A car plant's pretreatment and electrocoat line needs an overhead dip carrier that tilts. It takes one bare body at a time from tank to tank, with the body lying across the line. In each warm chemical bath it tilts the body both ways, so that trapped air escapes and liquid runs out. The line builder orders twelve carriers a year.

The air over the tanks is wet and corrosive, and any oil or grease that reaches a body or a bath spoils the paint. In the electrocoat tank the body carries the coating current. Each body has four floor slots, 64 × 31 mm in 2 mm sheet, spaced 3,200 mm lengthwise and 800 mm across. The front pair lies crosswise. The rear pair lies lengthwise, 280 mm higher.

| Target or limit | Value |
|---|---|
| Body | 4,300 × 1,760 × 1,050 mm, 500 kg |
| Payload with trapped liquid | 1,000 kg |
| Stations | three, 3,500 mm apart |
| Travel speed | at least 25 m/min |
| Lift | at least 3,600 mm, at 10 m/min or more |
| Body slope | at least 35° each way |
| Tank opening along the line | 2,500 mm |
| Building corbels | two rows 5,800 mm apart, pitch 2,900 mm; four holes for M16 at 210 × 130 mm |
| Empty mass with 12 m of track | at most 6,000 kg |
| Supply | 400 V three-phase, 10 kW |
| Coating current | 200 to 400 V DC, 300 A, body negative |
| Load sink after a power cut | at most 50 mm |
| Drips from machinery | none on the body |
| Works cost | at most €150,000 |

**Design reasoning**

### What hangs and what pushes

I allow 1.8 t for the lifting frame, drip tray and hanger. With the 1,000 kg payload, 2.8 t hangs from the hoists, or 27.5 kN. The whole loaded carrier is about 5.3 t. Both are estimates until it is weighed. Three cases size most parts: full tilt, when one end carries more; a brake stop in travel; and the hanger landing on its stops at every dip.

### Tilting without a drive over the bath

One hoist and a separate tilt drive would need 27.5 kN × 0.167 m/s = 4.6 kW for lifting, plus a gearbox on the wet frame above the body. I use two equal hoists instead, one at each end of the frame. Together they lift; their difference tilts. No motor sits below the bridge, and one hoist design serves both ends, which helps the cost.

Each 4 kW motor gives 26.5 N m. Through 130:1, at 94 % efficiency and a full coil of 178 mm radius, that is 18.2 kN. Level, a hoist carries 13.7 kN. At full tilt I estimate 16.5 kN, so the margin is about 10 %. The 60 N m brake holds 60 × 130 / 0.178 = 43.8 kN.

Wire rope would be slimmer but needs lubricant. Polyester straps, 80 × 3 mm, run dry. Each is rated at 75 kN and carries 8.3 kN, a factor of 9. They pass down between the twin members of each frame beam to 40 mm pins.

### More slope from a hinged hanger

A rigid hanger needs 35° of frame tilt for 35° of body slope. The strap ends, 4,400 mm apart, would then differ in height by 4,400 × sin 35° = 2,520 mm. I hang the cradle on four hinged legs instead. The upper pins are 5,490 mm apart, the lower 3,450 mm, and the legs 3,100 mm long. Weight swings this trapezoid downhill until the legs rest on buffers, which adds 12°. The frame then needs only 23°, a difference of 1,720 mm. I build 30° into the frame, so the body reaches 42°.

The price is a blow at every dip, up to an estimated 10 kN a leg, 280 mm from the upper pin. The foot reacts with 10 × 280 / 3,100 = 0.9 kN. Where the fork plates end, 470 mm from the pin, the 120 × 80 × 5 leg sees 0.9 × 2.63 = 2.4 kN m, or about 40 MPa. The hinges turn in dry glass-epoxy bushes, because grease is barred.

### Keeping the body off the tank wall

At the lowest position the straps are 6.4 m long. The travel motors can accelerate the carrier at 2.9 kN / 5.3 t = 0.55 m/s², which would swing a free load by 0.55 / 9.81 × 6.4 m = 360 mm. The hanger is 2,232 mm wide over its pin heads, which leaves 134 mm on each side of the opening. So two posts hang from the bridge and guide the frame on stub axles about which it tilts.

Stiffness sizes the posts. Each takes half of 2.8 t × 0.55 m/s², or 0.77 kN. A 200 × 200 × 6 tube then bends 8 mm at 5.7 m; a 150 × 150 × 6 tube would bend 20 mm. A head beam between the girders stops the posts from twisting them. Acetal rollers locate the frame across the line. Acetal shoes, held between the floor and lips of a stainless channel, let both posts share the travel force.

### Bridge and travel

The hoists sit 0.58 m inside the rails, so half a hoist's pull bends a 150 × 200 × 5 girder by only 8.25 × 0.58 = 4.8 kN m, or 24 MPa. The post that hangs at mid-span, about 330 kg, adds about as much. Four polyurethane wheels rated at 1,900 kg carry up to about 1,450 kg each at full tilt. The two 10 N m travel brakes stop the carrier with 2 × 10 × 38 / 0.125 = 6.1 kN, or 1.15 m/s². At the lowest position the hung 2.8 t then pulls with 3.2 kN, about 7.3 m below the rail; I allow 4 kN for the jerk. On a wheelbase of 3.95 m that adds 4 × 7.3 / 3.95 / 2 = 3.7 kN a wheel at one end, which comes close to the rating. One wheel on each rail is driven by 0.75 kW through 38:1; the pair pushes with 2.9 kN. Side rollers follow one beam, and its overhanging rail keeps the bridge down.

The end switch trips 20 mm past the last station. The brakes need about 120 mm more, and the buffers meet at 233 mm.

### Clean above, live below

A stainless tray, 6,440 × 2,800 mm, hangs between frame and body. Stainless pans catch oil under each gearbox. The structure above the tray is painted S355, the tray and its load bar are 304, and legs and cradle are 316. The line builder must still name the vapours, so that paint, straps and acetal can be checked against them.

Four supports carry the body. A tapered 30 mm pin enters each slot, and a quarter turn from below draws its cross bar onto the sheet against disc springs. The front slots locate the body lengthwise and the rear ones across. Every lock stands on insulating laminate plates and sleeves. The front two feed the current through two 35 mm² leads, which run down a hollow leg and cross each hinge along its axis, so they twist rather than bend.

### Twelve a year, without tooling

Castings or pressings would need patterns or dies that twelve carriers cannot repay. I use sawn box section, laser-cut plate and folded sheet, welded. Turning is kept for round parts such as pins, axles and bosses. Hinge bores are finished in line after welding, since the welds pull them out of place. Gearmotors, bearings, wheels, straps, buffers, reels and electrical devices are bought.

### Power, signals and stopping

Conductor rails on the runway bring 400 V on one side and coating current on the other. Motor and sensor cables lie in ducts with hemmed rims. Two spring reels pay out the cords to the frame. A safety relay, separate from the controller, drops two contactors in series and so sets all brakes. Suppressors let the brakes close quickly, which limits the sink.

### Assembly and service

The runway goes up first, bolted from below through the corbels. Each hoist is built on the bench and lowered onto the bridge as a unit. The posts are bolted on and shimmed plumb. The strap ends are pinned to the lifting frame on the floor. Its guide carriages then enter their tracks from below, and bolted stops close these. Then come the load bar with tray, the legs and the cradle. Slots in the drum hubs level each strap by 53 mm either way, without rewinding.

### Check against the brief

- **Body and payload:** the locks match the four slots, 3,200 × 800 mm. The hoists lift 1,000 kg by calculation, with 10 % margin at full tilt. For the wheels it isn't shown: they keep only about 4 %, on estimated masses, in a brake stop at full tilt. Before release they need a higher rating, or the carrier softer brakes; then that stop and the proof load are to be tested.
- **Stations:** met, 3,500 mm each way from the middle one.
- **Travel speed:** met, 29 m/min.
- **Lift:** met. The stroke is 4,000 mm between buffers, and the top switch trips 100 mm early. Speed is 11 m/min on the smallest coil.
- **Slope:** met, 42° each way. In that pose the tray's low end hangs more than 0.6 m below the body's high end, so the body cannot be wholly under the bath at full slope; it must be levelled for that. Whether all air escapes that way is to be tried with a body.
- **Tank opening:** met at rest for the hanger, 134 mm a side; the tray is wider than the opening and must stay above the rim. At full tilt its low end hangs 2.1 m below the axles, so the control must limit tilt by height, once the line builder gives the rim's. Sway is to be tested: a brake stop puts up to 4 kN on guides that yield about 8 mm per kN at the lowest position, or 32 mm, and the hanger leans further as the straps stretch, which is still to be calculated.
- **Corbels:** met; the seats stand 5,800 mm apart at 2,900 mm pitch, tapped M16 at 210 × 130 mm.
- **Mass:** met by count. With 12 m of track the pieces add up to about 5,300 kg, to be weighed.
- **Supply:** met in steady running, at about 9 kW with losses: lifting 27.5 kN × 0.195 m/s = 5.4 kW, travel 2.9 kN × 0.48 m/s = 1.4 kW, controls about 0.25 kW. The peak in starting has yet to be worked out.
- **Coating current:** to be tested, for heating of the two leads and for insulation when wet.
- **Load sink:** about 25 mm estimated, to be tested.
- **Drips:** met for the body, missed for the bath; the tray covers the body level and at full tilt. It has no drain, and at 30° its end lip holds only about 7 litres before it spills past the body's end, where oily water can run into the bath. Before release each end needs a drain into a closed can, sized for a shift's liquid and emptied after it. Still to be worked out are how much liquid a shift brings, and how deep the can may hang before it meets a tank rim at full tilt; its weight comes off the hoists' margin and the wheels' 4 %.
- **Cost:** not costed; it must be priced before release. Equal hoists, stock sections and the lack of tooling serve it.

The hanger has no damper. Only bush friction and the bath calm its swing. If that delays travel on the first carrier, insulated, oil-free dampers must be added at the upper hinges.

design.py (build123d, millimetres) builds the pieces and their assembly, and ends with product, the parts list, where each made piece names the folder of its shop programs. Part 1 of 5:

FILE: design.py
"""Overhead tilting dip carrier for car bodies.

A bridge runs along the tunnel on two runway beams. Two strap hoists lift an orange frame between two guide posts, and tilt it by
their difference. Under the frame hang a drip tray and a hinged hanger, whose cradle holds the body and swings downhill in a tilt.
"""

from collections import namedtuple
from math import acos, atan2, cos, degrees, hypot, radians, sin, tan

from build123d import *


Section = namedtuple("Section", "w h wall")
Plate = namedtuple("Plate", "l w t")
Round = namedtuple("Round", "d l")
Block = namedtuple("Block", "l w h")
Fold = namedtuple("Fold", "l w walls t r")  # walls: their heights at +x, +y, -x, -y
Key = namedtuple("Key", "w h seat l")  # DIN 6885 A; seat: its depth in the shaft
Pin = namedtuple("Pin", "head d grip thread tail socket")  # socket: the hexagon key that holds it while its nut is turned
Bush = namedtuple("Bush", "bore d l flange")
Gear = namedtuple("Gear", "bore sleeve face reach back below wall boss circle screw motor_d motor_l shaft ratio key")

X, Y, Z = Vector(1, 0, 0), Vector(0, 1, 0), Vector(0, 0, 1)
STAND = (Align.CENTER, Align.CENTER, Align.MIN)
HANG = (Align.CENTER, Align.CENTER, Align.MAX)
PITCH = {3: 0.5, 4: 0.7, 5: 0.8, 6: 1, 8: 1.25, 10: 1.5, 12: 1.75, 14: 2, 16: 2, 20: 2.5}
CLEAR = {3: 3.2, 4: 4.5, 5: 5.5, 6: 6.6, 8: 9, 10: 11, 12: 13.5, 14: 16, 16: 17.5, 20: 22}
HEXAGON = {6: (10, 4, 5.2), 8: (13, 5.3, 6.8), 10: (16, 6.4, 8.4), 12: (18, 7.5, 10.8), 14: (21, 8.8, 12.8), 16: (24, 10, 14.8), 20: (30, 12.5, 18)}  # flats, head, nut
WASHER = {5: (5.3, 10, 1), 6: (6.4, 12, 1.6), 8: (8.4, 16, 1.6), 12: (13, 24, 2.5), 20: (21, 37, 3)}  # bore, outside, thickness
LOCK_WASHER = {12: (13, 19.5, 2), 16: (17, 25.4, 3.4), 20: (21.4, 30.7, 3.4)}  # wedge-locking pairs, DIN 25201
WIDE_WASHER = {12: (13, 25.4, 3.4), 16: (17, 30.7, 3.4), 20: (21.4, 39, 3.4)}  # the same, for oversize holes and slots
STANDOFF = {3: Round(4.2, 12), 4: Round(7.1, 6), 5: Round(7.1, 6)}  # self-clinching; the hole has their diameter
LEAD_IN, CORNER_GAP, PRESS = 1, 0.2, 0.09
SOCKET_DEPTH, CHIP_ROOM, SOCKET_PILOT = 8, 3, 0.3  # a broached socket; its pilot hole is so much deeper and wider
END_THREAD = (12, 24)  # size and depth of the thread in an axle's or stud's end

# Axes
PIVOT_Z, TILT, TILT_MOST = 4558, 25, 30  # z = 0 lies in the bath, at the nose of the dipped body
LIFT_DOWN, LIFT_UP = 1150, 2850
TANK_PITCH = 3500  # the runway spans one pitch each way
END_TRIP = 20  # past the last station the end switch trips; the brakes then need 120

# Lifting frame; heights count from its pivot
FRAME_L, FRAME_W, BEAM_W = 5060, 1850, 330
BEAM, CORNER, TIE, STUB = Section(50, 200, 4), Section(150, 50, 4), Section(100, 50, 4), Section(100, 200, 4)
SLOT = BEAM_W - 2 * BEAM.w
BEAM_Y = (FRAME_W - BEAM_W) / 2
CORNER_X, CORNER_L, CAP_T = (FRAME_L - CORNER.w) / 2, 360, 5
BEAM_L, END_L = FRAME_L - 2 * (CORNER.w + CAP_T), FRAME_W - 2 * BEAM_W
FOOT, FOOT_HOLES = Plate(CORNER.w, BEAM_W, 15), [(x, y) for x in (-48, -2) for y in (-60, 60)]
FOOT_Z = BEAM.h / 2 - CAP_T - CORNER_L - FOOT.t
FOOT_HOLE_D = 22  # for M16; spotted from the load bar after welding
TIE_X = 1560
BULGE_L, STUB_L, GUSSET = 580, 310, Plate(240, 350, 8)
GUSSET_SLOPE = Vector(GUSSET.l - GUSSET.t, GUSSET.w - GUSSET.t)
BULGE_WEB = Plate(round(GUSSET_SLOPE.length), BEAM.h - 4 * GUSSET.t, 4)
BULGE_Y = FRAME_W / 2 + STUB_L + BEAM.w
STRAP_PIN_X, STRAP_PIN_Z, STRAP_PIN_D = 2200, -150, 40
LUG, LUG_R = Plate(200, 50, 20), 60
PIN_CAP, PIN_PLAY, STRAP_PIN_L, STRAP_PIN_THREAD = Round(80, 6), 0.15, BEAM_W + 0.6, (16, 30)  # the caps seat on the pin, clear of the lugs
STRAP_W, STRAP_T, STRAP_X, EYE_L = 80, 3, 2150, 150
SLEEVE, STRAP_GUIDE = Round(80, 84), Bush(STRAP_PIN_D, 56, 102.5, Round(110, 8))
SHELF, SHELF_Z, BOX, BOX_X, BOX_EARS = Plate(350, 120, 6), -90, Block(120, 70, 70), 2220, 46
SHELF_EARTH = (190, 35)  # from the box
EARTH_GLAND_Z, LEAD_GLAND_Z, LEAD_GLAND_Y = 16, 48, 19

# Guide posts and carriages
POST, POST_L, POST_Y, POST_Z = Section(200, 200, 6), 6000, 1580, PIVOT_Z - 1450
POST_FLANGE, POST_RIB = Plate(400, 400, 25), Plate(90, 180, 10)
POST_SHIM, POST_HOLE_D = Plate(150, 150, 3), 26  # a pack under each corner plumbs the post, and the wide holes set its gauge
POST_BOLTS = [(i * a, j * b) for a, b in ((160, 70), (70, 160)) for i in (-1, 1) for j in (-1, 1)]
AXLE_PAD, AXLE_CIRCLE, AXLE_D = Plate(160, 160, 20), 100, 50
AXLE_PILOT, AXLE_FLANGE, AXLE_COLLAR, AXLE_CAP = Round(50, 8), Round(130, 15), Round(64, 47), Round(62, 6)
GUIDE_HUB, GUIDE_SPIGOT, GUIDE_BUSH = Round(80, 45), 70, Bush(AXLE_D, 56, 31, Round(66, 3))
GUIDE, GUIDE_EARS, GUIDE_FLAG = Plate(180, 430, 12), (172, 40), (120, 300)
BUMPER, NECK_W = Plate(100, 52, 20), 60  # it meets the buffers, so that the rollers never do, and passes over the track's screws; necks pass the lips of the track
GUIDE_Y = BULGE_Y + AXLE_PAD.t + AXLE_COLLAR.l + GUIDE_BUSH.flange.l + GUIDE_HUB.l
END_FLOAT = 0.25  # of a guide bush, toward collar and cap
JOURNAL_L = GUIDE_HUB.l + GUIDE.t + 2 * GUIDE_BUSH.flange.l + END_FLOAT
ROLLER, ROLLER_HUB, ROLLER_Z, GUIDE_PLAY = Round(120, 32), Round(50, 19), 130, 1
ROLLER_PIN = Pin(Round(36, 5), 25, 46, 16, 36, 10)
SHOE, SHOE_AT, SHOE_PLAY, SHOE_GROOVE = Block(26, 100, 50), 53, 2, (14, 5)  # it lies between the track's floor and lips, so each post pushes and pulls
SHOE_PACKER, SHOE_SHIM_T, SHOE_SCREWS, SHOE_RECESS = Plate(SHOE.l, NECK_W, 10), 2, (-19, 19), Round(17, 24)  # shims of 0 to 5 suit the frame as welded
SHOE_Z = GUIDE.t + SHOE_PACKER.t + SHOE_SHIM_T
LIFT_BUFFER, LIFT_BUFFER_THREAD = Block(90, 40, 25), (10, 16)
TRACK_T, TRACK_LIP = 4, 30
TRACK_H = SHOE.h + 2 * (SHOE_PLAY + TRACK_T)
TRACK = Fold(LIFT_DOWN + LIFT_UP + GUIDE.w + 150, ROLLER.d + GUIDE_PLAY + 2 * TRACK_T, (0, TRACK_H, 0, TRACK_H), TRACK_T, 6)
TRACK_Z, TRACK_SCREWS = PIVOT_Z + (LIFT_UP - LIFT_DOWN) / 2, [600 * (k - 3.5) for k in range(8)]
TRACK_STOP, STOP_SCREWS, STOP_RECESS = Block(40, 100, 45), (-20, 20), Round(20, 12)
STOP_PAD, PLUG_WELD_D, PLUG_WELDS = Plate(70, 150, 15), 16, (-60, 60)
STOP_AT = (LIFT_DOWN + LIFT_UP + GUIDE.w + TRACK_STOP.l) / 2 + LIFT_BUFFER.h
BEACON_Z, BEACON_BOX, BEACON_BASE, BEACON_LENS = POST_Z + 535, Block(80, 80, 50), Round(70, 40), Round(74, 75)
BEACON_SCREWS, LENS_THREAD = [(-29, -29), (-29, 29)], Round(62, 10)
CONDUIT, CONDUIT_WALL, CONDUIT_OFF, CLIP_Z, CLIP_EAR = Round(16, 5100), 1.5, 10, [BEACON_Z + 1400 + 1700 * k for k in range(3)], 22
SWITCH, SWITCH_SCREWS, SWITCH_NOSE, SWITCH_GAP, TOP_SWITCH_Z = Block(118, 40, 40), (-14, 14), 108, 6, PIVOT_Z + LIFT_UP - 40

# Drip tray and load bar
TRAY_L, TRAY_W, TRAY_Z, TRAY_T, LIP = 6440, 2800, -580, 2, 55
SEAMS = (0, 850, 1700, 1890, 2560)
PANEL = Fold(SEAMS[1], TRAY_W, (0, LIP, 0, LIP), TRAY_T, 4)
END_PANEL = Fold(TRAY_L / 2 - SEAMS[2], TRAY_W, (LIP, LIP, 0, LIP), TRAY_T, 4)
END_PANEL_X = SEAMS[2] + END_PANEL.l / 2
EAVE_L, EAVE_Y, EAVE_SLOPE, EAVE_OUT, EAVE_BEND, EAVE_R = 3025, 1350, 40, 215, 125, 4
EAVE_FOOT, EAVE_FOOT_BEND = 25, EAVE_SLOPE + EAVE_BEND - 90
EAVE_IN = ((EAVE_OUT * cos(radians(EAVE_SLOPE)) + EAVE_R * (sin(radians(EAVE_SLOPE + EAVE_BEND)) - sin(radians(EAVE_SLOPE))))
           / -cos(radians(EAVE_SLOPE + EAVE_BEND)))
EAVE_LEG = EAVE_IN - (EAVE_R + TRAY_T) * tan(radians(EAVE_FOOT_BEND / 2))
HIP_L, RIB_T, RIB_H, LIP_STRAP = 185, 3, 12, Plate(30, 45, 3)
RAIL, RAIL_L, LEG_Y = Section(60, 80, 4), 6000, 1060
JOIST, SMALL, CROSS = Section(40, 40, 3), Section(60, 60, 3), Section(80, 80, 4)
TRESTLE, TRESTLE_POST = Section(80, 80, 6), Section(60, 60, 6)  # thick-walled, as every dip racks the trestles both ways
RACK_W, RACK_INSIDE = 2 * LEG_Y + RAIL.w, 2 * LEG_Y - RAIL.w
RACK_PAD = Plate(FOOT.l, FOOT.w, 20)
CROSS_X, CROSS_TOP = (CORNER_X, 2860), FOOT_Z - RACK_PAD.t
BEARER_X = (RAIL_L + RAIL.w) / 2
ARM_Y, ARM_L, RUNG_X = 490, BEARER_X + TRESTLE_POST.w / 2 - CORNER_X + TRESTLE.w / 2, (2720, BEARER_X)
STANDPIPE, STANDPIPE_WALL, STANDPIPE_AT = Round(48, 80), 2, (2930, -700)
STANDPIPE_Z = TRAY_Z - 15
COATING_LEAD_D, LEAD_OFF, GROMMET_D = 16, 9.5, STANDPIPE.d - 2 * STANDPIPE_WALL  # H07RN-F 1 x 35 mm2
TRAY_COLLAR, PIPE_COLLAR = Plate(110, 110, 3), Round(100, 3)  # they seal the tray where posts and standpipes pass it
TRAY_GAP, COLLAR_GAP = 8, 1  # round a post: the tray clears its foot weld and its scatter, and each collar is slid against it
TRAY_OPENING_R, COLLAR_OPENING_R = 6, 2 * TRESTLE_POST.wall
TRAY_POSTS = [(x, side * LEG_Y) for x in CROSS_X for side in (1, -1)] + [(BEARER_X, side * ARM_Y) for side in (1, -1)]

# Hanger and cradle
LEG_X, LEG_Z, LEG_L, LEG_LEAN = 2745, TRAY_Z - RAIL.h / 2, 3100, 40
LEG, LEG_GAP, LEG_TIE_Z = Section(120, 80, 5), 130, -190
CHEEK_T, KNUCKLE_R, KNUCKLE_W, KNUCKLE_L, TONGUE_L, FOOT_CHEEK_W, FOOT_CHEEK_L = 10, 36, 190, 240, 470, 96, 300
FORK_W = LEG.h + 2 * CHEEK_T
KNUCKLE_PIN, PIN_WASHER = Pin(Round(44, 6), 30, FORK_W - 0.2, 20, 35, 14), Round(44, 6)
BOSS, KNUCKLE_BUSH = Round(50, 67.6), Bush(KNUCKLE_PIN.d + 0.1, 36, 30, Round(46, 2))  # the bosses are reamed in line after welding
KNUCKLE_SHIM = Round(46, 4)  # shims of 2 to 6 are picked to locate the near forks; the far ones float by 4 each way
SWING_STOP_L, SWING_STOP_T, SWING_STOP_LAP = 200, 8, 60  # two to a leg, lapped on the rail's webs
SWING_BUFFER, SWING_BUFFER_AT, BUFFER_PLATE, STRIKER = Round(80, 63), 280, Plate(90, 90, 12), Plate(100, 60, 10)  # the buffers also keep the legs insulated
SWING_BUFFER_OFF = LEG.w / 2 + STRIKER.t + SWING_BUFFER.l
LEAD_HOLE_AT, LEAD_Y = 530, LEG_Y - 120  # from each pin of a leg; where the leads run beside it
CRADLE_SPAN, CRADLE_OVER, SUPPORT_X, SUPPORT_Y, CRADLE_TIE_X = 3450, 50, 1600, 400, 530
FRONT_POST_L, REAR_POST_L = 80, 360
SUPPORT, SUPPORT_HOLES, INSULATOR_T = Plate(170, 120, 12), (-62, 62), 6
INSULATING_SLEEVE = Bush(13, 20, 20, Round(32, 4))
CONTACT_AT, LUG_TONGUE, LUG_BARREL = (-66, 40), 3, Round(20, 28)

# Body locks: a pin's cross bar passes a slot in the floor, and a quarter turn from below rides it up on the sheet against disc springs.
# They press with 1.7 kN on a floor of 2, and clamp floors of 1 to 3; their friction keeps the lever set.
BODY_SEAT, LOCK_STAND, STAND_Y, NUT_HOLE = Plate(70, 116, 20), Plate(46, 50, 10), 40, 32  # the stands' corners stop the lever
BODY_PIN_D, BODY_PIN_L, PIN_CONE, PIN_DROP, PIN_FLATS, PIN_THREAD = 30, 55, Round(10, 28), 1.2, 14, Round(12, 21)
CLAMP, CLAMP_TAPER, CLAMP_PRESS, FLOOR_T, FLOOR_SLOT = Round(16, 60), Round(12, 7), 0.05, 2, (64, 31)
LOCK_BUSH, LOCK_SPRING, LOCK_LEVER, LEVER_AT = Bush(20, BODY_PIN_D, 15, Round(42, 3)), Round(40, 17), Plate(250, 24, 8), 45
LOCK_H = LOCK_STAND.w + BODY_SEAT.t
LEVER_Z = -BODY_SEAT.t - LOCK_BUSH.flange.l - LOCK_SPRING.l  # its top, from the seat
SUPPORT_H = CROSS.h / 2 + 2 * SUPPORT.t + INSULATOR_T + LOCK_H

# Car body, from the middle of the cradle: x, half width, belt line, half width of the top, top
BODY_ROWS = [(-2150, 640, 600, 480, 660), (-1850, 800, 690, 620, 770), (-1400, 860, 780, 680, 860), (-950, 870, 840, 690, 930), (-550, 875, 860, 600, 1130),
             (-100, 880, 875, 555, 1235), (400, 880, 890, 550, 1260), (850, 880, 905, 545, 1220), (1270, 875, 905, 545, 1125), (1700, 840, 880, 590, 970),
             (1950, 790, 860, 580, 950), (2130, 700, 830, 540, 930)]
BODY_T, BODY_SKIN, BODY_FLOOR, BOOT_FLOOR = 12, 30, SUPPORT_H + FRONT_POST_L, SUPPORT_H + REAR_POST_L
ARCH_R, ARCH_Z, ARCH_X = 370, 340, (-1350, 1430)
BODY_SEAM, DOOR_HANDLES, BOOT_LID = 8, [(130, 790), (960, 810)], (1740, 1000)
DOOR_SEAMS = [((-850, 300), (-850, 820)), ((340, 300), (340, 890)), ((1130, 640), (1300, 950))]

# Bridge
GAUGE, GIRDER, CARRIAGE, CARRIAGE_L = 5800, Section(150, 200, 5), Section(100, 200, 6), 3660
HEAD_BEAM = Section(100, 200, 4)  # it ties the heads of the posts, so that they do not twist the girders
BRIDGE_Z = POST_Z + POST_L + 2 * POST_FLANGE.t + POST_SHIM.t + GIRDER.h / 2
DECK_Z = BRIDGE_Z + GIRDER.h / 2
WHEEL, WHEEL_HUB, WHEEL_Y, WHEEL_AXLE_D, WHEEL_KEY = Round(250, 80), Round(80, 90), 1975, 40, Key(12, 8, 5, 70)
WHEEL_CHEEK, CHEEK_NOSE, CHEEK_SLOT = Plate(505, 180, 15), 200, 54
CHEEK_X = CARRIAGE.w / 2 + WHEEL_CHEEK.t
UNIT, UNIT_BOLTS, UNIT_L, UNIT_SCREW_Z = Plate(130, 130, 15), 102, 51, 44  # UCF 208
SPACER, AXLE_END, GEAR_X = Round(51, CHEEK_X + 2 - WHEEL_HUB.l / 2), 120, 210
NOSE_PLATE, ROLLER_PLATE, BUFFER = Plate(2 * CHEEK_X, WHEEL_CHEEK.w, 12), Plate(260, 70, 12), Round(100, 80)
SIDE_ROLLER, SIDE_ROLLER_DROP, SIDE_ROLLER_Y, SIDE_PLAY = Round(80, 40), 36, 165, 0.4  # eccentric studs set the play
TRAVEL_ARM, TRAVEL_ARM_T = 250, 8
TRAVEL_PAN, TRAVEL_PAN_Z, TRAVEL_PAN_SCREWS = Fold(180, 240, (30, 30, 80, 30), 1.5, 1.5), -150, [(-40, -85), (40, -85)]
COLLECTOR_ARM, COLLECTOR, COLLECTOR_X, COLLECTOR_SCREWS = Plate(170, 70, 10), Block(70, 110, 200), 185, (-30, 30)
DUCT, CROSS_DUCT, DUCT_X, CROSS_DUCT_X = Fold(1680, 120, (0, 60, 0, 60), 2, 4), Fold(2700, 120, (0, 60, 0, 60), 2, 4), 1560, 2610
DUCT_DROP, DUCT_BRACKET_Y = 12, (-1200, 0, 1200)
HEM_L, HEM_R = 10, 1  # the ducts' rims are hemmed, so that neither hands nor cables run along a cut edge
SENSOR_PLATE, RANGER, FLAG = Plate(70, 70, 6), Block(100, 60, 50), Plate(100, 60, 10)
RANGER_X, REFLECTOR, REFLECTOR_Y = -2500, Plate(150, 150, 1), -5900
RANGER_Z = BRIDGE_Z - GIRDER.h / 2 - SENSOR_PLATE.t - RANGER.h / 2
SWITCH_POST_L, END_FLAG_L = 100, 220  # the end switch runs below the station flags

# Runway
RUNWAY, RUNWAY_L, RUNWAY_SEAT, SEAT_THREAD = Section(120, 200, 5), 6000, Plate(280, 200, 15), 16
RUNWAY_RAIL, RAIL_TOP = Plate(RUNWAY_L, 150, 10), BRIDGE_Z - WHEEL.d / 2  # on the guided side the rail overhangs the rollers, which keeps them on it
RUNWAY_Z = RAIL_TOP - RUNWAY_RAIL.t - RUNWAY.h / 2
SEAT_Y, END_STOP_H, STOP_RIB_DEPTH = [2900 * k for k in range(-2, 3)], 200, 90
END_STOP = Plate(RUNWAY.w, RUNWAY.h + RUNWAY_RAIL.t + END_STOP_H, 12)  # it closes the beam's end
OVERRUN = RUNWAY_L - (TANK_PITCH + WHEEL_Y + CHEEK_NOSE + NOSE_PLATE.t + BUFFER.l)  # from the last station to the buffers
CONDUCTOR, CONDUCTOR_DROP, CONDUCTOR_SCREWS, POLES = Block(RUNWAY_L, 110, 30), 152, (-2700, -900, 900, 2700), (-42, -18, 18, 42)  # a side roller drops out above it
CONDUCTOR_SEAT, CONDUCTOR_RECESS_D, CONDUCTOR_FLOAT = 12, 14, 5  # one round hole locates a length of rail; its other screws float in slots by so much each way

# Gearmotors and hoists
HOIST_GEAR = Gear(70, 95, 140, 280, 160, 250, 12, 220, 180, 16, 200, 330, 30, 130, Key(20, 12, 7.5, 220))
TRAVEL_GEAR = Gear(35, 50, 70, 135, 72, 112, 7, 116, 94, 8, 140, 200, 20, 38, Key(10, 8, 5, 110))
STUD, COUPLING_THREAD = Round(30, GEAR_X - TRAVEL_GEAR.face - TRAVEL_ARM_T - CHEEK_X), (10, 20)
DRUM_CORE, CORE_T, CORE_SLOT, COIL_R = Round(300, STRAP_W + 4), 6, 6, 168  # the slot is in degrees; nearly three turns stay on at the lowest
DRUM_FLANGE, DRUM_HUB, HUB_OUT, ANCHOR_R, DRUM_KEY = Round(400, 8), Round(110, 160), 62, 116, Key(20, 12, 7.5, 110)
DRUM_WEB_T, HUB_FLANGE, HUB_CIRCLE, HUB_BOLTS, HUB_SET = 12, Round(184, 10), 150, 6, 18  # a drum is set so many degrees each way on its hub: 53 of strap
WEB_Z = DRUM_CORE.l / 2 + DRUM_WEB_T
ANCHOR_PIN = KNUCKLE_PIN._replace(grip=DRUM_CORE.l + DRUM_FLANGE.l + DRUM_WEB_T - 0.2)
FULL_COIL_R, HUB_PLAY = 178, 0.05  # a hub's bore is F7, as the ground bar stays as it comes
HOIST_X, SHAFT_H, SHAFT_L, PLUMMER_Y = STRAP_X + COIL_R, 320, 2000, 930
SHAFT_Z = DECK_Z + SHAFT_H
PLUMMER, PLUMMER_H, PLUMMER_BOLTS, PLUMMER_SLOT, PLUMMER_RING, PLUMMER_SCREW_Z = Plate(266, 72, 27), 79.4, (-105, 105), (30, 25), Round(87, 74.6), 32  # UCP 214
PEDESTAL, PEDESTAL_PLATE = Section(120, 80, 5), Plate(290, 110, 20)
PEDESTAL_L = SHAFT_H - PLUMMER_H - PEDESTAL_PLATE.t
SHAFT_SPACER_D, SHAFT_SPACER_WALL = 76.1, 2.6  # pipes space gearbox, hubs and bearings, and cover the bare shaft
TORQUE_PIN_AT, TORQUE_ARM_T, TORQUE_LUG_T, TORQUE_PLAY = (-450, -200), 20, 12, 3
LOAD_PIN = Pin(Round(45, 30), 30, TORQUE_ARM_T + 2 * (TORQUE_LUG_T + TORQUE_PLAY) - 0.2, 20, 35, None)
HOIST_PAN, HOIST_PAN_X, HOIST_PAN_SCREWS = Fold(520, 380, (40, 40, 40, 40), 1.5, 1.5), -70, (-160, 160)
ENCODER, ENCODER_PLATE, ENCODER_Y = Round(70, 110), Plate(110, SHAFT_H - 80, 6), 1050
TETHER, TETHER_SLOT = Plate(110, 30, 1.5), 20  # the encoder rides on the drum shaft; a spring steel arm only keeps it from turning
BRIDGE_EARTH_Z, EARTH_TONGUE, EARTH_BARREL = 130, 2, Round(7, 14)
REEL, REEL_AT, REEL_PLATE_T, REEL_CIRCLE, REEL_CORD_X = Round(340, 110), (-265, -SHAFT_H - 185), 8, 110, 130

# Control cabinet
CABINET = Fold(1000, 800, (280, 280, 280, 280), 2, 2)
COVER = Fold(CABINET.l + 16, CABINET.w + 16, (32, 32, 32, 32), 2, 2)
COVER_EARTH, EARTH_STUD = (-400, 300), Round(6, 16)
EARTH_LOOP_X, EARTH_LOOP_Y, EARTH_LOOP_Z = (-390, -460), -60, 240
CABINET_D, COVER_GAP = CABINET.walls[0], 3
COVER_Z = CABINET_D + COVER_GAP + COVER.t
HINGE, HINGE_OUT, HINGE_Y, HINGE_Z, HINGE_SCREWS, HINGE_SCREW_AT, DOOR_OPEN = Round(14, 60), 16, (345, -200), 246, (-18, 18), (-24, 20), 90
DOOR_LOCK_X, DOOR_LOCK_Y, TONGUE, TONGUE_Z, KEEPER = 465, (-250, 250), Plate(25, 20, 4), 22, Plate(13, 50, 3)
TONGUE_RAMP = (7, 2.2)  # it draws the door in on its seal
CABINET_FOOT, CABINET_FOOT_X, CABINET_BOLTS = Plate(100, 200, 15), 400, (-55, 55)
BACKPLATE, PLATE_BOSS, PLATE_BOSSES = Plate(900, 680, 3), Round(24, 20), [(x, y) for x in (-425, 425) for y in (-310, 310)]
BOSS_SPIGOT, BOSS_THREAD = 12, (8, 12)
BACKPLATE_Z = CABINET.t + PLATE_BOSS.l + BACKPLATE.t
ENTRY, ENTRY_Y, ENTRY_WINDOW, ENTRY_SCREWS = Plate(170, 110, 14), -300, (120, 90), (-76, 76)
ENTRY_WAYS, WAY_D = [(a, b) for b in (-30, 0) for a in (-44, -22, 0, 22, 44)] + [(a, 30) for a in (-22, 0, 22)], 18
VENT, VENT_Y, VENT_WINDOW, VENT_SCREWS = Plate(204, 204, 12), 200, 177, [(-96, 0), (96, 0)]
COOLER_IN, COOLER_OUT = 50, 70
ENTRY_GASKET, VENT_GASKET, GASKET_GROOVE = Plate(128, 98, 3), Plate(184, 184, 3), 2  # foam, squeezed by a third
ISOLATOR_Y, STOP_BUTTON_Y, ANTENNA_X, PANEL_HOLE = -90, 60, 0, 22.5
RESISTOR, RESISTOR_X, RESISTOR_EARS = Block(300, 80, 45), 290, 162
RESISTOR_FOOT = Plate(30, 40, 3)  # it holds the hot case off the painted roof
HOIST_INVERTER, TRAVEL_INVERTER, INVERTER_EAR = Block(140, 240, 160), Block(110, 190, 140), 10
HOIST_INVERTER_AT, TRAVEL_INVERTER_AT = [(300, 170), (-300, 170)], (-120, 170)
DIN_L, DIN_Y, DIN_SCREWS, DIN_H = 800, (-60, -220), (-385, 0, 385), 7.5  # top hat rail 35 x 7.5, EN 60715
MODULES = {"Main breaker": (Block(54, 90, 75), 0, [320]), "Contactor": (Block(45, 85, 95), 0, [230, 170]), "Motor breaker": (Block(45, 97, 90), 0, [80, -60, -120]),
           "Control breaker": (Block(54, 90, 75), 0, [-205]), "Power supply": (Block(70, 125, 125), 0, [-290]), "Fuse module": (Block(36, 90, 95), 0, [-355]),
           "Controller": (Block(200, 100, 75), 1, [-125]), "Safety relay": (Block(45, 100, 115), 1, [50]), "Overload relay": (Block(45, 100, 100), 1, [195]),
           "Radio modem": (Block(45, 100, 100), 1, [130]), "Terminal strip": (Block(120, 60, 50), 1, [300, -300])}  # size, rail, places along it
BOARD, BOARD_AT, BOARD_HOLES = Plate(130, 80, 1.6), (90, 170), [(x, y) for x in (-60, 60) for y in (-35, 35)]
BOARD_CORNER, BOARD_CHANNELS, BOARD_PLUG_Y, BOARD_INLET = 3, (-43, -20, 3, 26), 32, (55, 0)


def on(origin, z_dir=Z, x_dir=None):
    """A place by its origin and axes."""
    return Location(Plane(Vector(origin), x_dir=x_dir, z_dir=z_dir))


def circle_of(diameter, count, start=45):
    return [(diameter / 2 * cos(radians(start + k * 360 / count)), diameter / 2 * sin(radians(start + k * 360 / count))) for k in range(count)]


def hanger_angles():
    """Closes the hanger's four-bar with the rear legs on their stops: the lean of the front legs, and the slope of the cradle."""
    x, z = 2 * LEG_X - LEG_L * sin(radians(LEG_LEAN)), -LEG_L * cos(radians(LEG_LEAN))
    lean = atan2(x, -z) - acos((LEG_L**2 + x * x + z * z - CRADLE_SPAN**2) / (2 * LEG_L * hypot(x, z)))
    return degrees(lean), degrees(atan2(z + LEG_L * cos(lean), x - LEG_L * sin(lean)))


FRONT_LEAN, CRADLE_SLOPE = hanger_angles()


# ---- Shapes that several pieces share


def box_section(section):
    with BuildSketch(Plane.YZ) as sketch:
        RectangleRounded(section.w, section.h, 2 * section.wall)
        RectangleRounded(section.w - 2 * section.wall, section.h - 2 * section.wall, section.wall, mode=Mode.SUBTRACT)
    return sketch.sketch


def tube(section, length):
    """A length of box section along x, about its middle."""
    with BuildPart() as part:
        extrude(box_section(section), length / 2, both=True)
    return part.part


def pipe(d, wall, length):
    with BuildPart() as part:
        Cylinder(d / 2, length, align=STAND)
        Hole(d / 2 - wall)
    return part.part


def plate(size, corner, *holes):
    """A rectangular plate on z = 0; each group of holes is a diameter and its places."""
    with BuildPart() as part:
        with BuildSketch():
            RectangleRounded(size.l, size.w, corner)
            for d, places in holes:
                with Locations(*places):
                    Circle(d / 2, mode=Mode.SUBTRACT)
        extrude(amount=size.t)
    return part.part


def disc(size, bore):
    return pipe(size.d, (size.d - bore) / 2, size.l)


def rib(size, toe=12):
    """A gusset whose square corner, at the origin, is clipped to clear the weld there."""
    with BuildPart() as part:
        with BuildSketch():
            Polygon((toe, 0), (size.l, 0), (size.l, toe), (toe, size.w), (0, size.w), (0, toe), align=None)
        extrude(amount=size.t)
    return part.part


def fold_floor(fold):
    """How far the flat floor of a folded sheet reaches toward +x, +y, -x and -y."""
    return [size / 2 - (fold.t + fold.r if wall else 0) for size, wall in zip((fold.l, fold.w) * 2, fold.walls)]


def folded(fold):
    """A sheet on z = 0 with its walls bent up."""
    reach = fold_floor(fold)
    with BuildPart() as part:
        with Locations((-reach[2], -reach[3])):
            Box(reach[0] + reach[2], reach[1] + reach[3], fold.t, align=Align.MIN)
        for side, wall in enumerate(fold.walls):
            if wall:
                out, along = X.rotate(Axis.Z, 90 * side), Y.rotate(Axis.Z, 90 * side)
                start = Plane(out * reach[side] + along * reach[(side + 1) % 4] + Z * (fold.t + fold.r), x_dir=out, z_dir=-along)
                length = reach[(side + 1) % 4] + reach[side - 1]
                with BuildSketch(start):
                    Circle(fold.r + fold.t)
                    Circle(fold.r, mode=Mode.SUBTRACT)
                    Rectangle(wall, wall, align=(Align.MIN, Align.MAX), mode=Mode.INTERSECT)
                extrude(amount=length)
                # A pan's corners and their reliefs are welded tight; the beads are left off
                laps = [fold.r - CORNER_GAP if fold.walls[(side + turn) % 4] else 0 for turn in (1, -1)]
                with BuildSketch(start.offset(-laps[0])):
                    with Locations((fold.r, 0)):
                        Rectangle(fold.t, wall - fold.t - fold.r, align=Align.MIN)
                extrude(amount=length + sum(laps))
    return part.part


def tap_drill(thread):
    return round(thread - PITCH[thread] + 0.01, 1)


def tap_hole_depth(thread, depth):
    return depth + 3 * PITCH[thread]


def blind_thread(thread, depth):
    """The room of a blind tapped hole, down from z = 0."""
    with BuildPart() as part:
        Cylinder(thread / 2, depth, align=HANG)
        Cylinder(tap_drill(thread) / 2, tap_hole_depth(thread, depth), align=HANG)
    return part.part


def rims(part, z, d):
    """The round edges of a diameter at a height."""
    return [e for e in part.edges().filter_by(GeomType.CIRCLE) if abs(e.arc_center.Z - z) < 0.01 and abs(e.radius - d / 2) < 0.06 and hypot(e.arc_center.X, e.arc_center.Y) < 0.01]


def shoulder_pin(pin):
    """Head above z = 0; below it the journal, and the thread for its lock nut, which runs out before the shoulder."""
    with BuildPart() as part:
        Cylinder(pin.head.d / 2, pin.head.l, align=STAND)
        Cylinder((pin.d - PIN_PLAY) / 2, pin.grip, align=HANG)
        Cylinder(pin.thread / 2, pin.grip + pin.tail, align=HANG)
        chamfer(rims(part, pin.head.l, pin.head.d) + rims(part, -pin.grip, pin.d - PIN_PLAY), LEAD_IN)
        chamfer(rims(part, -pin.grip - pin.tail, pin.thread), 0.75 * PITCH[pin.thread])
    return part.part


def socket_pin(pin):
    with BuildPart() as part:
        add(shoulder_pin(pin))
        with Locations(Z * pin.head.l):
            Hole((pin.socket + SOCKET_PILOT) / 2, SOCKET_DEPTH + CHIP_ROOM)
        with BuildSketch(Plane.XY.offset(pin.head.l)):
            RegularPolygon(pin.socket / 2, 6, major_radius=False)
        extrude(amount=-SOCKET_DEPTH, mode=Mode.SUBTRACT)
    return part.part


def flanged_bush(bush, tight=0.0):
    """The flange stands on z = 0, the sleeve hangs under it. The bore is larger by what pressing closes it."""
    with BuildPart() as part:
        Cylinder(bush.flange.d / 2, bush.flange.l, align=STAND)
        Cylinder((bush.d + tight) / 2, bush.l - bush.flange.l, align=HANG)
        Hole((bush.bore + max(tight, 0)) / 2)
        chamfer(rims(part, bush.flange.l - bush.l, bush.d + tight) + rims(part, bush.flange.l, bush.bore + max(tight, 0)), LEAD_IN / 2)
    return part.part


def key_seat(key, shaft_d):
    """A keyway's outline on its floor, in a shaft that lies along z."""
    with BuildSketch(Plane.YZ.offset(shaft_d / 2 - key.seat)) as sketch:
        SlotOverall(key.l, key.w, rotation=90)
    return sketch.sketch


def keyway_depth(key, shaft_d):
    """From the axis to the roof of a hub's keyway."""
    return shaft_d / 2 - key.seat + key.h + 0.3


def keyed_bore(key, shaft_d):
    with BuildSketch() as sketch:
        Circle(shaft_d / 2)
        Rectangle(keyway_depth(key, shaft_d), key.w, align=(Align.MIN, Align.CENTER))
    return sketch.sketch


def lathe_section(*points):
    """Half the section of a round part along x, as (x, radius)."""
    with BuildSketch() as sketch:
        Polygon(*points, align=None)
    return sketch.sketch


# ---- Lifting frame


def make_beam():
    return tube(BEAM, BEAM_L)


def make_corner_bracket():
    return tube(CORNER, CORNER_L)


def make_corner_cap():
    return plate(Plate(CORNER.w, CORNER.h, CAP_T), 2 * CORNER.wall)


def make_foot_plate():
    return plate(FOOT, 2 * CORNER.wall, (FOOT_HOLE_D, FOOT_HOLES))


def make_end_member():
    return tube(BEAM, END_L)


def make_end_spacer():
    return tube(BEAM, SLOT)


def make_beam_tie():
    return tube(TIE, SLOT)


def make_bulge_stub():
    return tube(STUB, STUB_L)


def make_bulge_face():
    return tube(BEAM, BULGE_L - 2 * CAP_T)


def make_end_cap():
    return plate(Plate(BEAM.w, BEAM.h, CAP_T), 2 * BEAM.wall)


def make_bulge_gusset():
    return rib(GUSSET, GUSSET.t)


def make_bulge_web():
    return plate(BULGE_WEB, 1)


def make_axle_pad():
    return plate(AXLE_PAD, 10, (AXLE_PILOT.d, [(0, 0)]), (12, circle_of(AXLE_CIRCLE, 4)))


def make_strap_lug():
    slope = radians(30)
    with BuildPart() as part:
        with BuildSketch():
            with BuildLine():
                toe = (LUG_R * cos(slope), -LUG_R * sin(slope))
                Polyline(toe, (LUG.l / 2, LUG.w - 6), (LUG.l / 2, LUG.w), (-LUG.l / 2, LUG.w), (-LUG.l / 2, LUG.w - 6), (-toe[0], toe[1]))
                ThreePointArc((-toe[0], toe[1]), (0, -LUG_R), toe)
            make_face()
            Circle(STRAP_PIN_D / 2, mode=Mode.SUBTRACT)
        extrude(amount=LUG.t, dir=Z)
    return part.part


def make_shelf():
    middle = BOX_X - (FRAME_L / 2 - BEAM.w - SHELF.l / 2)
    return plate(SHELF, 3, (6, [(middle, -BOX_EARS), (middle, BOX_EARS), (middle + SHELF_EARTH[0], SHELF_EARTH[1])]))


def make_strap_pin():
    with BuildPart() as part:
        Cylinder((STRAP_PIN_D - PIN_PLAY) / 2, STRAP_PIN_L)
        chamfer(part.edges().filter_by(GeomType.CIRCLE), LEAD_IN)
        with Locations(on(Z * STRAP_PIN_L / 2), on(-Z * STRAP_PIN_L / 2, -Z)):
            add(blind_thread(*STRAP_PIN_THREAD), mode=Mode.SUBTRACT)
    return part.part


def make_pin_cap():
    return disc(PIN_CAP, CLEAR[16])


def make_strap_sleeve():
    with BuildPart() as part:
        Cylinder(SLEEVE.d / 2, SLEEVE.l)
        Hole(STRAP_PIN_D / 2)
        chamfer(part.edges().filter_by(GeomType.CIRCLE), LEAD_IN)
    return part.part


def make_strap_guide():
    return flanged_bush(STRAP_GUIDE)


def make_strap_eye():
    """The sewn eye at the strap's lower end; the strap leaves along +y."""
    with BuildPart() as part:
        for grow, mode in ((STRAP_T, Mode.ADD), (0, Mode.SUBTRACT)):
            r, tip = SLEEVE.d / 2 + grow, (EYE_L - 50) * (1 + 2 * grow / SLEEVE.d)
            toe = (r * sin(acos(r / tip)), r * r / tip)
            with BuildSketch():
                with BuildLine():
                    Polyline(toe, (0, tip), (-toe[0], toe[1]))
                    ThreePointArc((-toe[0], toe[1]), (0, -r), toe)
                make_face()
                if grow:
                    Rectangle(2 * STRAP_T, EYE_L, align=(Align.CENTER, Align.MIN))
            extrude(amount=STRAP_W / 2, both=True, mode=mode)
    return part.part


def make_frame_box(*glands):
    """A sealed box with a gland on its lid and one for the earth lead in its side; the coating leads have a gland each."""
    with BuildPart() as part:
        Box(*BOX, align=STAND)
        fillet(part.edges().filter_by(Axis.Z), 8)
        Box(30, 2 * BOX_EARS + 20, 4, align=STAND)
        Cylinder(14, BOX.h + 25, align=STAND)
        for y, z, d in ((0, EARTH_GLAND_Z, 16), *[(y, LEAD_GLAND_Z, 27) for y in glands]):
            with Locations(on((BOX.l / 2 - 8, y, z), X)):
                Cylinder(d / 2, 28, align=STAND)
        with Locations((0, -BOX_EARS), (0, BOX_EARS)):
            Hole(CLEAR[6] / 2)
    return part.part


# ---- Guide carriages and posts


def make_stub_axle():
    end = AXLE_COLLAR.l + JOURNAL_L
    with BuildPart() as part:
        Cylinder((AXLE_PILOT.d - PIN_PLAY) / 2, AXLE_PILOT.l, align=HANG)
        Cylinder(AXLE_FLANGE.d / 2, AXLE_FLANGE.l, align=STAND)
        Cylinder(AXLE_COLLAR.d / 2, AXLE_COLLAR.l - END_FLOAT, align=STAND)
        Cylinder((AXLE_D - PIN_PLAY) / 2, end, align=STAND)
        chamfer(rims(part, end, AXLE_D - PIN_PLAY) + rims(part, -AXLE_PILOT.l, AXLE_PILOT.d - PIN_PLAY) + rims(part, AXLE_FLANGE.l, AXLE_FLANGE.d), LEAD_IN)
        with Locations(*circle_of(AXLE_CIRCLE, 4)):
            Hole(CLEAR[12] / 2)
        with Locations(Z * end):
            add(blind_thread(*END_THREAD), mode=Mode.SUBTRACT)
    return part.part


def make_axle_cap():
    return disc(AXLE_CAP, CLEAR[12])


def make_guide_plate():
    """The long flag on one ear works the top switch."""
    with BuildPart() as part:
        with BuildSketch() as outline:
            Rectangle(GUIDE.l, GUIDE.w)
            Rectangle(2 * GUIDE_EARS[0], GUIDE_EARS[1], align=(Align.CENTER, Align.MIN))
            with Locations((GUIDE_FLAG[0], 0)):
                Rectangle(GUIDE_EARS[0] - GUIDE_FLAG[0], GUIDE_FLAG[1], align=(Align.MIN, Align.MAX))
            fillet(outline.vertices(), 8)
        extrude(amount=GUIDE.t)
        Hole(GUIDE_SPIGOT / 2)
        with Locations((0, -ROLLER_Z), (0, ROLLER_Z)):
            Hole(ROLLER_PIN.thread / 2 + 0.25)
        with Locations(*[(x, end * SHOE_AT) for x in SHOE_SCREWS for end in (-1, 1)]):
            Hole(8 / 2)
    return part.part


def make_guide_bumper():
    neck = SHOE_Z - GUIDE.t
    with BuildPart() as part:
        with BuildSketch() as outline:
            Rectangle(NECK_W, BUMPER.w, align=(Align.CENTER, Align.MIN))
            with Locations((0, BUMPER.w)):
                Rectangle(BUMPER.l, BUMPER.w - neck - 4, align=(Align.CENTER, Align.MAX))
            fillet(outline.vertices().filter_by_position(Axis.Y, 1, BUMPER.w), 3)
        extrude(amount=BUMPER.t)
    return part.part


def make_guide_hub():
    with BuildPart() as part:
        Cylinder(GUIDE_HUB.d / 2, GUIDE_HUB.l, align=STAND)
        Cylinder(GUIDE_SPIGOT / 2 - 0.15, GUIDE.t, align=HANG)
        Hole(GUIDE_BUSH.d / 2)
        chamfer(rims(part, GUIDE_HUB.l, GUIDE_HUB.d) + rims(part, GUIDE_HUB.l, GUIDE_BUSH.d) + rims(part, -GUIDE.t, GUIDE_BUSH.d) + rims(part, -GUIDE.t, GUIDE_SPIGOT - 0.3), LEAD_IN)
    return part.part


def make_guide_bush():
    return flanged_bush(GUIDE_BUSH, tight=PRESS)


def make_guide_roller():
    length = ROLLER_HUB.l + ROLLER.l
    with BuildPart() as part:
        Cylinder(ROLLER_HUB.d / 2, ROLLER_HUB.l, align=STAND)
        with Locations(Z * length):
            Cylinder(ROLLER.d / 2, ROLLER.l, align=HANG)
            CounterBoreHole(ROLLER_PIN.d / 2, ROLLER_PIN.head.d / 2 + 1, ROLLER_PIN.head.l + 0.5)
        chamfer(rims(part, length, ROLLER.d) + rims(part, ROLLER_HUB.l, ROLLER.d), 2)
    return part.part


def make_roller_pin():
    return socket_pin(ROLLER_PIN)


def make_guide_shoe():
    """It slides along x; the groove clears the track's screws."""
    with BuildPart() as part:
        Box(*SHOE, align=STAND)
        with Locations(Z * SHOE.h):
            Box(SHOE.l, *SHOE_GROOVE, align=HANG, mode=Mode.SUBTRACT)
        with Locations(*[(0, y, SHOE.h) for y in SHOE_SCREWS]):
            CounterBoreHole(CLEAR[8] / 2, SHOE_RECESS.d / 2, SHOE_RECESS.l)
    return part.part


def make_shoe_packer():
    return plate(SHOE_PACKER, 3, (CLEAR[8], [(0, y) for y in SHOE_SCREWS]))


def make_shoe_shim():
    return plate(SHOE_PACKER._replace(t=SHOE_SHIM_T), 3, (CLEAR[8], [(0, y) for y in SHOE_SCREWS]))


def stop_stations():
    return [TRACK_Z + end * STOP_AT - POST_Z - POST_L / 2 for end in (-1, 1)]


def stop_holes():
    """The plain holes of a post, for the stop screws and the pads' plug welds, each as its place and diameter."""
    return [((x, y, POST.h / 2), d) for x in stop_stations() for d, across in ((CLEAR[12], STOP_SCREWS), (PLUG_WELD_D, PLUG_WELDS)) for y in across]


def post_holes():
    """Each tapped hole of a post, as its place (z out of the wall) and thread. The post lies along x, its track on +z."""
    x, half = (lambda z: z - POST_Z - POST_L / 2), POST.w / 2
    holes = [(on((x(TRACK_Z + a), 0, half)), 6) for a in TRACK_SCREWS]
    for side in (-1, 1):
        holes += [(on((x(BEACON_Z + a), side * half, b), Y * side), 6) for a, b in BEACON_SCREWS]
        holes += [(on((x(z), side * half, -side * CLIP_EAR), Y * side), 6) for z in CLIP_Z]
    return holes + [(on((x(TOP_SWITCH_Z + a), half, POST_Y - GUIDE_Y - GUIDE.t - SWITCH_GAP - SWITCH_NOSE), Y), 5) for a in SWITCH_SCREWS]


def make_post():
    with BuildPart() as part:
        extrude(box_section(POST), POST_L / 2, both=True)
        for place, d in post_holes() + stop_holes():
            with Locations(place):
                Hole(d / 2, POST.wall + 1)
    return part.part


def make_stop_pad():
    """Lies inside the post, plug-welded through its wall and dressed flush; it gives the stop screws their thread."""
    return plate(STOP_PAD, 5, (12, [(0, y) for y in STOP_SCREWS]))


def make_post_cap():
    return plate(Plate(POST.w, POST.h, CAP_T), 2 * POST.wall, (10, [(0, 0)]))  # the hole drains the post


def make_post_flange():
    return plate(POST_FLANGE, 20, (POST_HOLE_D, POST_BOLTS))


def post_shim_at():
    return (POST_FLANGE.l - POST_SHIM.l) / 2


def make_post_shim():
    return plate(POST_SHIM, 20, (CLEAR[20], [(x - post_shim_at(), y - post_shim_at()) for x, y in POST_BOLTS if x > 0 and y > 0]))


def make_post_rib():
    return rib(POST_RIB)


def make_track():
    """A channel whose lips turn back over the carriage's shoes."""
    with BuildPart() as part:
        with BuildSketch(Plane.YZ):
            with Locations((0, TRACK_H / 2)):
                RectangleRounded(TRACK.w, TRACK_H, TRACK.r + TRACK.t)
                RectangleRounded(TRACK.w - 2 * TRACK.t, TRACK_H - 2 * TRACK.t, TRACK.r, mode=Mode.SUBTRACT)
                Rectangle(TRACK.w - 2 * TRACK_LIP, TRACK_H, align=(Align.CENTER, Align.MIN), mode=Mode.SUBTRACT)
        extrude(amount=TRACK.l / 2, both=True)
        with Locations(*[(x, 0) for x in TRACK_SCREWS]):
            Hole(CLEAR[6] / 2)
        with Locations(*[(end * STOP_AT, y) for end in (-1, 1) for y in STOP_SCREWS]):
            Hole(CLEAR[12] / 2)
    return part.part


def stop_face():
    """Where a track stop carries its buffer."""
    return on((TRACK_STOP.l / 2, 0, TRACK_STOP.h / 2), X, Y)


def make_track_stop():
    with BuildPart() as part:
        Box(*TRACK_STOP, align=STAND)
        with Locations(*[(0, y, TRACK_STOP.h) for y in STOP_SCREWS]):
            CounterBoreHole(CLEAR[12] / 2, STOP_RECESS.d / 2, STOP_RECESS.l)
        with Locations(stop_face()):
            add(blind_thread(*LIFT_BUFFER_THREAD), mode=Mode.SUBTRACT)
    return part.part


def lift_buffer_stud():
    return Round(LIFT_BUFFER_THREAD[0], LIFT_BUFFER_THREAD[1] - 4)


def make_lift_buffer():
    with BuildPart() as part:
        Box(*LIFT_BUFFER, align=STAND)
        fillet(part.faces().sort_by(Axis.Z)[-1].edges(), 8)
        Cylinder(lift_buffer_stud().d / 2, lift_buffer_stud().l, align=HANG)
    return part.part


def make_beacon_box():
    """Its +x side takes the conduit, its lid the beacon's M20 stem."""
    with BuildPart() as part:
        Box(*BEACON_BOX, align=STAND)
        fillet(part.edges().filter_by(Axis.Z), 6)
        with Locations(Z * 2):
            Box(BEACON_BOX.l - 40, BEACON_BOX.w - 16, BEACON_BOX.h - 14, align=STAND, mode=Mode.SUBTRACT)
        with Locations(Z * BEACON_BOX.h):
            Hole(20 / 2, 13)
        with Locations(on((BEACON_BOX.l / 2, 0, CONDUIT_OFF), X)):
            CounterBoreHole(CONDUIT.d / 2 - CONDUIT_WALL, CONDUIT.d / 2, 12, 21)
        with Locations(*[(x, y, BEACON_BOX.h) for x, y in BEACON_SCREWS]):
            CounterBoreHole(CLEAR[6] / 2, 5.5, BEACON_BOX.h - 10)
    return part.part


def make_beacon_base():
    with BuildPart() as part:
        Cylinder(BEACON_BASE.d / 2, BEACON_BASE.l, align=STAND)
        chamfer(rims(part, 0, BEACON_BASE.d), 6)
        with Locations(Z * BEACON_BASE.l):
            Hole(LENS_THREAD.d / 2, LENS_THREAD.l + 4)
        Cylinder(20 / 2, 12, align=HANG)
    return part.part


def make_beacon_lens():
    with BuildPart() as part:
        Cylinder(BEACON_LENS.d / 2, BEACON_LENS.l, align=STAND)
        fillet(rims(part, BEACON_LENS.l, BEACON_LENS.d), 10)
        Cylinder(LENS_THREAD.d / 2, LENS_THREAD.l, align=HANG)
        with Locations(Z * (BEACON_LENS.l - 6)):
            Cylinder(LENS_THREAD.d / 2 - 3, 2 * BEACON_LENS.l, align=HANG, mode=Mode.SUBTRACT)
    return part.part


def make_conduit():
    return pipe(CONDUIT.d, CONDUIT_WALL, CONDUIT.l)


def make_conduit_clip():
    with BuildPart() as part:
        with BuildSketch(Plane.YZ):
            with Locations((0, CONDUIT_OFF)):
                Circle(CONDUIT_OFF)
            Rectangle(CLIP_EAR + 8, 3, align=Align.MIN)
            with Locations((0, CONDUIT_OFF)):
                Circle(CONDUIT.d / 2, mode=Mode.SUBTRACT)
        extrude(amount=8, both=True)
        with Locations((0, CLIP_EAR)):
            Hole(CLEAR[6] / 2)
    return part.part


def sensor(size, nose):
    """A block sensor that looks along +x, with two screw holes at the origin and its plug behind."""
    with BuildPart() as part:
        with Locations((nose, 0)):
            Box(*size, align=(Align.MAX, Align.CENTER, Align.MIN))
        chamfer(part.faces().sort_by(Axis.X)[-1].edges(), 2)
        with Locations(on((nose - size.l, 0, size.h / 2), -X)):
            Cylinder(7, 14, align=STAND)
        with Locations(*[(0, y, size.h) for y in SWITCH_SCREWS]):
            CounterBoreHole(CLEAR[5] / 2, 4.75, size.h - 11)
    return part.part


def make_proximity_switch():
    return sensor(SWITCH, SWITCH_NOSE)


def make_laser_ranger():
    return sensor(RANGER, RANGER.l - 20)


# ---- Drip tray and load bar


def rail_with_bosses(length, span):
    with BuildPart() as part:
        extrude(box_section(RAIL), length / 2, both=True)
        with Locations(on((-span / 2, 0, 0), Y), on((span / 2, 0, 0), Y)):
            Hole(BOSS.d / 2)
    return part.part


def make_rack_rail():
    return rail_with_bosses(RAIL_L, 2 * LEG_X)


def make_rack_bearer():
    return tube(RAIL, RACK_W)


def make_joist():
    return tube(JOIST, RACK_INSIDE)


def make_trestle_post():
    return tube(TRESTLE_POST, CROSS_TOP - TRESTLE.h - TRAY_Z)

def make_arm_post():
    return tube(TRESTLE_POST, CROSS_TOP - TRAY_Z)


def make_trestle_beam():
    return tube(TRESTLE, RACK_W)


def make_landing_arm():
    return tube(TRESTLE, ARM_L)


def make_rung():
    return tube(SMALL, 2 * ARM_Y - TRESTLE.w)


def make_tube_cap():
    return plate(Plate(TRESTLE.w, TRESTLE.h, RIB_T), 2 * TRESTLE.wall)


def make_rack_pad():
    return plate(RACK_PAD, 8, (16, FOOT_HOLES))


def make_tray_panel():
    return folded(PANEL)


def post_opening(gap, corner):
    with BuildSketch() as sketch:
        RectangleRounded(TRESTLE_POST.w + 2 * gap, TRESTLE_POST.h + 2 * gap, corner)
    return sketch.sketch


def make_tray_end():
    with BuildPart() as part:
        add(folded(END_PANEL))
        with BuildSketch(Plane.XY.shift_origin((-END_PANEL_X, 0, 0))):
            with Locations(*TRAY_POSTS):
                add(post_opening(TRAY_GAP, TRAY_OPENING_R))
            with Locations(STANDPIPE_AT):
                Circle(STANDPIPE.d / 2 + TRAY_GAP / 2)
        extrude(amount=TRAY_T, mode=Mode.SUBTRACT)
    return part.part


def make_tray_collar():
    with BuildPart() as part:
        add(plate(TRAY_COLLAR, 15))
        extrude(post_opening(COLLAR_GAP, COLLAR_OPENING_R), TRAY_COLLAR.t, mode=Mode.SUBTRACT)
    return part.part


def make_pipe_collar():
    return disc(PIPE_COLLAR, STANDPIPE.d + 0.2)


def make_standpipe():
    return pipe(STANDPIPE.d, STANDPIPE_WALL, STANDPIPE.l)


def make_pipe_plug(*holes):
    """Closes a standpipe or the hole in a leg, and grips the coating leads that pierce it."""
    with BuildPart() as part:
        Cylinder(STANDPIPE.d / 2 + 2, 4, align=STAND)
        Cylinder(GROMMET_D / 2 + 0.3, 10, align=HANG)
        for y in holes:
            with Locations((0, y)):
                Hole(COATING_LEAD_D / 2 + 0.1)
    return part.part


def make_eave():
    """The raised edge of the tray: a ridge whose outer slope lies on z = 0 from y = 0; its inner leg ends in a foot on the tray."""
    with BuildPart() as part:
        Box(EAVE_L, EAVE_OUT, TRAY_T, align=(Align.CENTER, Align.MIN, Align.MIN))
        ridge = Axis((0, EAVE_OUT, TRAY_T + EAVE_R), X)
        edge = part.faces().sort_by(Axis.Y)[-1]
        revolve(edge, ridge, EAVE_BEND)
        edge = edge.rotate(ridge, EAVE_BEND)
        extrude(edge, EAVE_LEG)
        down = Y.rotate(Axis.X, EAVE_BEND)
        edge = edge.translate(down * EAVE_LEG)
        foot = Axis(edge.center() + down.cross(X) * (EAVE_R + TRAY_T / 2), -X)
        revolve(edge, foot, EAVE_FOOT_BEND)
        extrude(edge.rotate(foot, EAVE_FOOT_BEND), EAVE_FOOT)
    return part.part


def make_eave_hip():
    with BuildPart() as part:
        with BuildSketch():
            Polygon((0, 0), (HIP_L, 0), (HIP_L, 6), (5, EAVE_OUT), (0, EAVE_OUT), align=None)
        extrude(amount=TRAY_T)
    return part.part


def make_eave_cap():
    """Closes the ridge; x runs inward from the foot of the outer slope, y upward."""
    out, back = radians(EAVE_SLOPE), radians(EAVE_SLOPE + EAVE_BEND)
    top = Vector(sin(out), cos(out)) * EAVE_OUT
    over = top + Vector(cos(out) - cos(back), sin(back) - sin(out)) * EAVE_R
    with BuildPart() as part:
        with BuildSketch():
            Polygon((0, 0), (over.X + EAVE_IN * sin(back), 0), over, top, align=None)
        extrude(amount=TRAY_T)
    return part.part


def make_tray_rib():
    """Stands on the outer slope and across the gutter; x runs inward from the foot of the slope, y upward."""
    up, off = Vector(sin(radians(EAVE_SLOPE)), cos(radians(EAVE_SLOPE))), Vector(-cos(radians(EAVE_SLOPE)), sin(radians(EAVE_SLOPE)))
    lip = EAVE_Y - TRAY_W / 2 + TRAY_T
    with BuildPart() as part:
        with BuildSketch():
            Polygon((lip, 14), (-14, 14), off * TRAY_T + up * 25, off * TRAY_T + up * EAVE_OUT, off * (TRAY_T + RIB_H) + up * (EAVE_OUT - RIB_H),
                    off * (TRAY_T + RIB_H) + up * 50, (lip, LIP - TRAY_T), align=None)
        extrude(amount=RIB_T)
    return part.part


def make_lip_strap():
    return plate(LIP_STRAP, 3)


def make_swing_stop():
    """Lies on the rail's side; x runs inward and y down from the leg's pin. Its sloping edge carries the buffer's plate."""
    lean, top = radians(LEG_LEAN), RAIL.h / 2 - SWING_STOP_LAP
    near, far = (Vector(sin(lean), cos(lean)) * (SWING_BUFFER_AT + end * BUFFER_PLATE.l / 2) + Vector(cos(lean), -sin(lean)) * (SWING_BUFFER_OFF + BUFFER_PLATE.t) for end in (-1, 1))
    with BuildPart() as part:
        with BuildSketch():
            Polygon((near.X, top), (near.X + SWING_STOP_L, top), (near.X + SWING_STOP_L, RAIL.h / 2), far + X * 10, far, near, align=None)
        extrude(amount=SWING_STOP_T)
    return part.part


def make_buffer_plate():
    return plate(BUFFER_PLATE, 5, (12, [(0, 0)]))


# ---- Hanger and cradle


def make_knuckle_boss():
    with BuildPart() as part:
        Cylinder(BOSS.d / 2 - 0.1, BOSS.l)
        Hole(KNUCKLE_BUSH.d / 2)
        chamfer(part.edges().filter_by(GeomType.CIRCLE), LEAD_IN / 2)
    return part.part


def make_knuckle_bush():
    return flanged_bush(KNUCKLE_BUSH)


def make_knuckle_shim():
    return disc(KNUCKLE_SHIM, KNUCKLE_PIN.d + 0.5)


def make_knuckle_pin():
    return socket_pin(KNUCKLE_PIN)


def make_pin_washer():
    return disc(PIN_WASHER, KNUCKLE_PIN.thread + 0.5)


def lead_holes():
    return [(end * (LEG_L / 2 - LEAD_HOLE_AT), 0, LEG.h / 2) for end in (1, -1)]
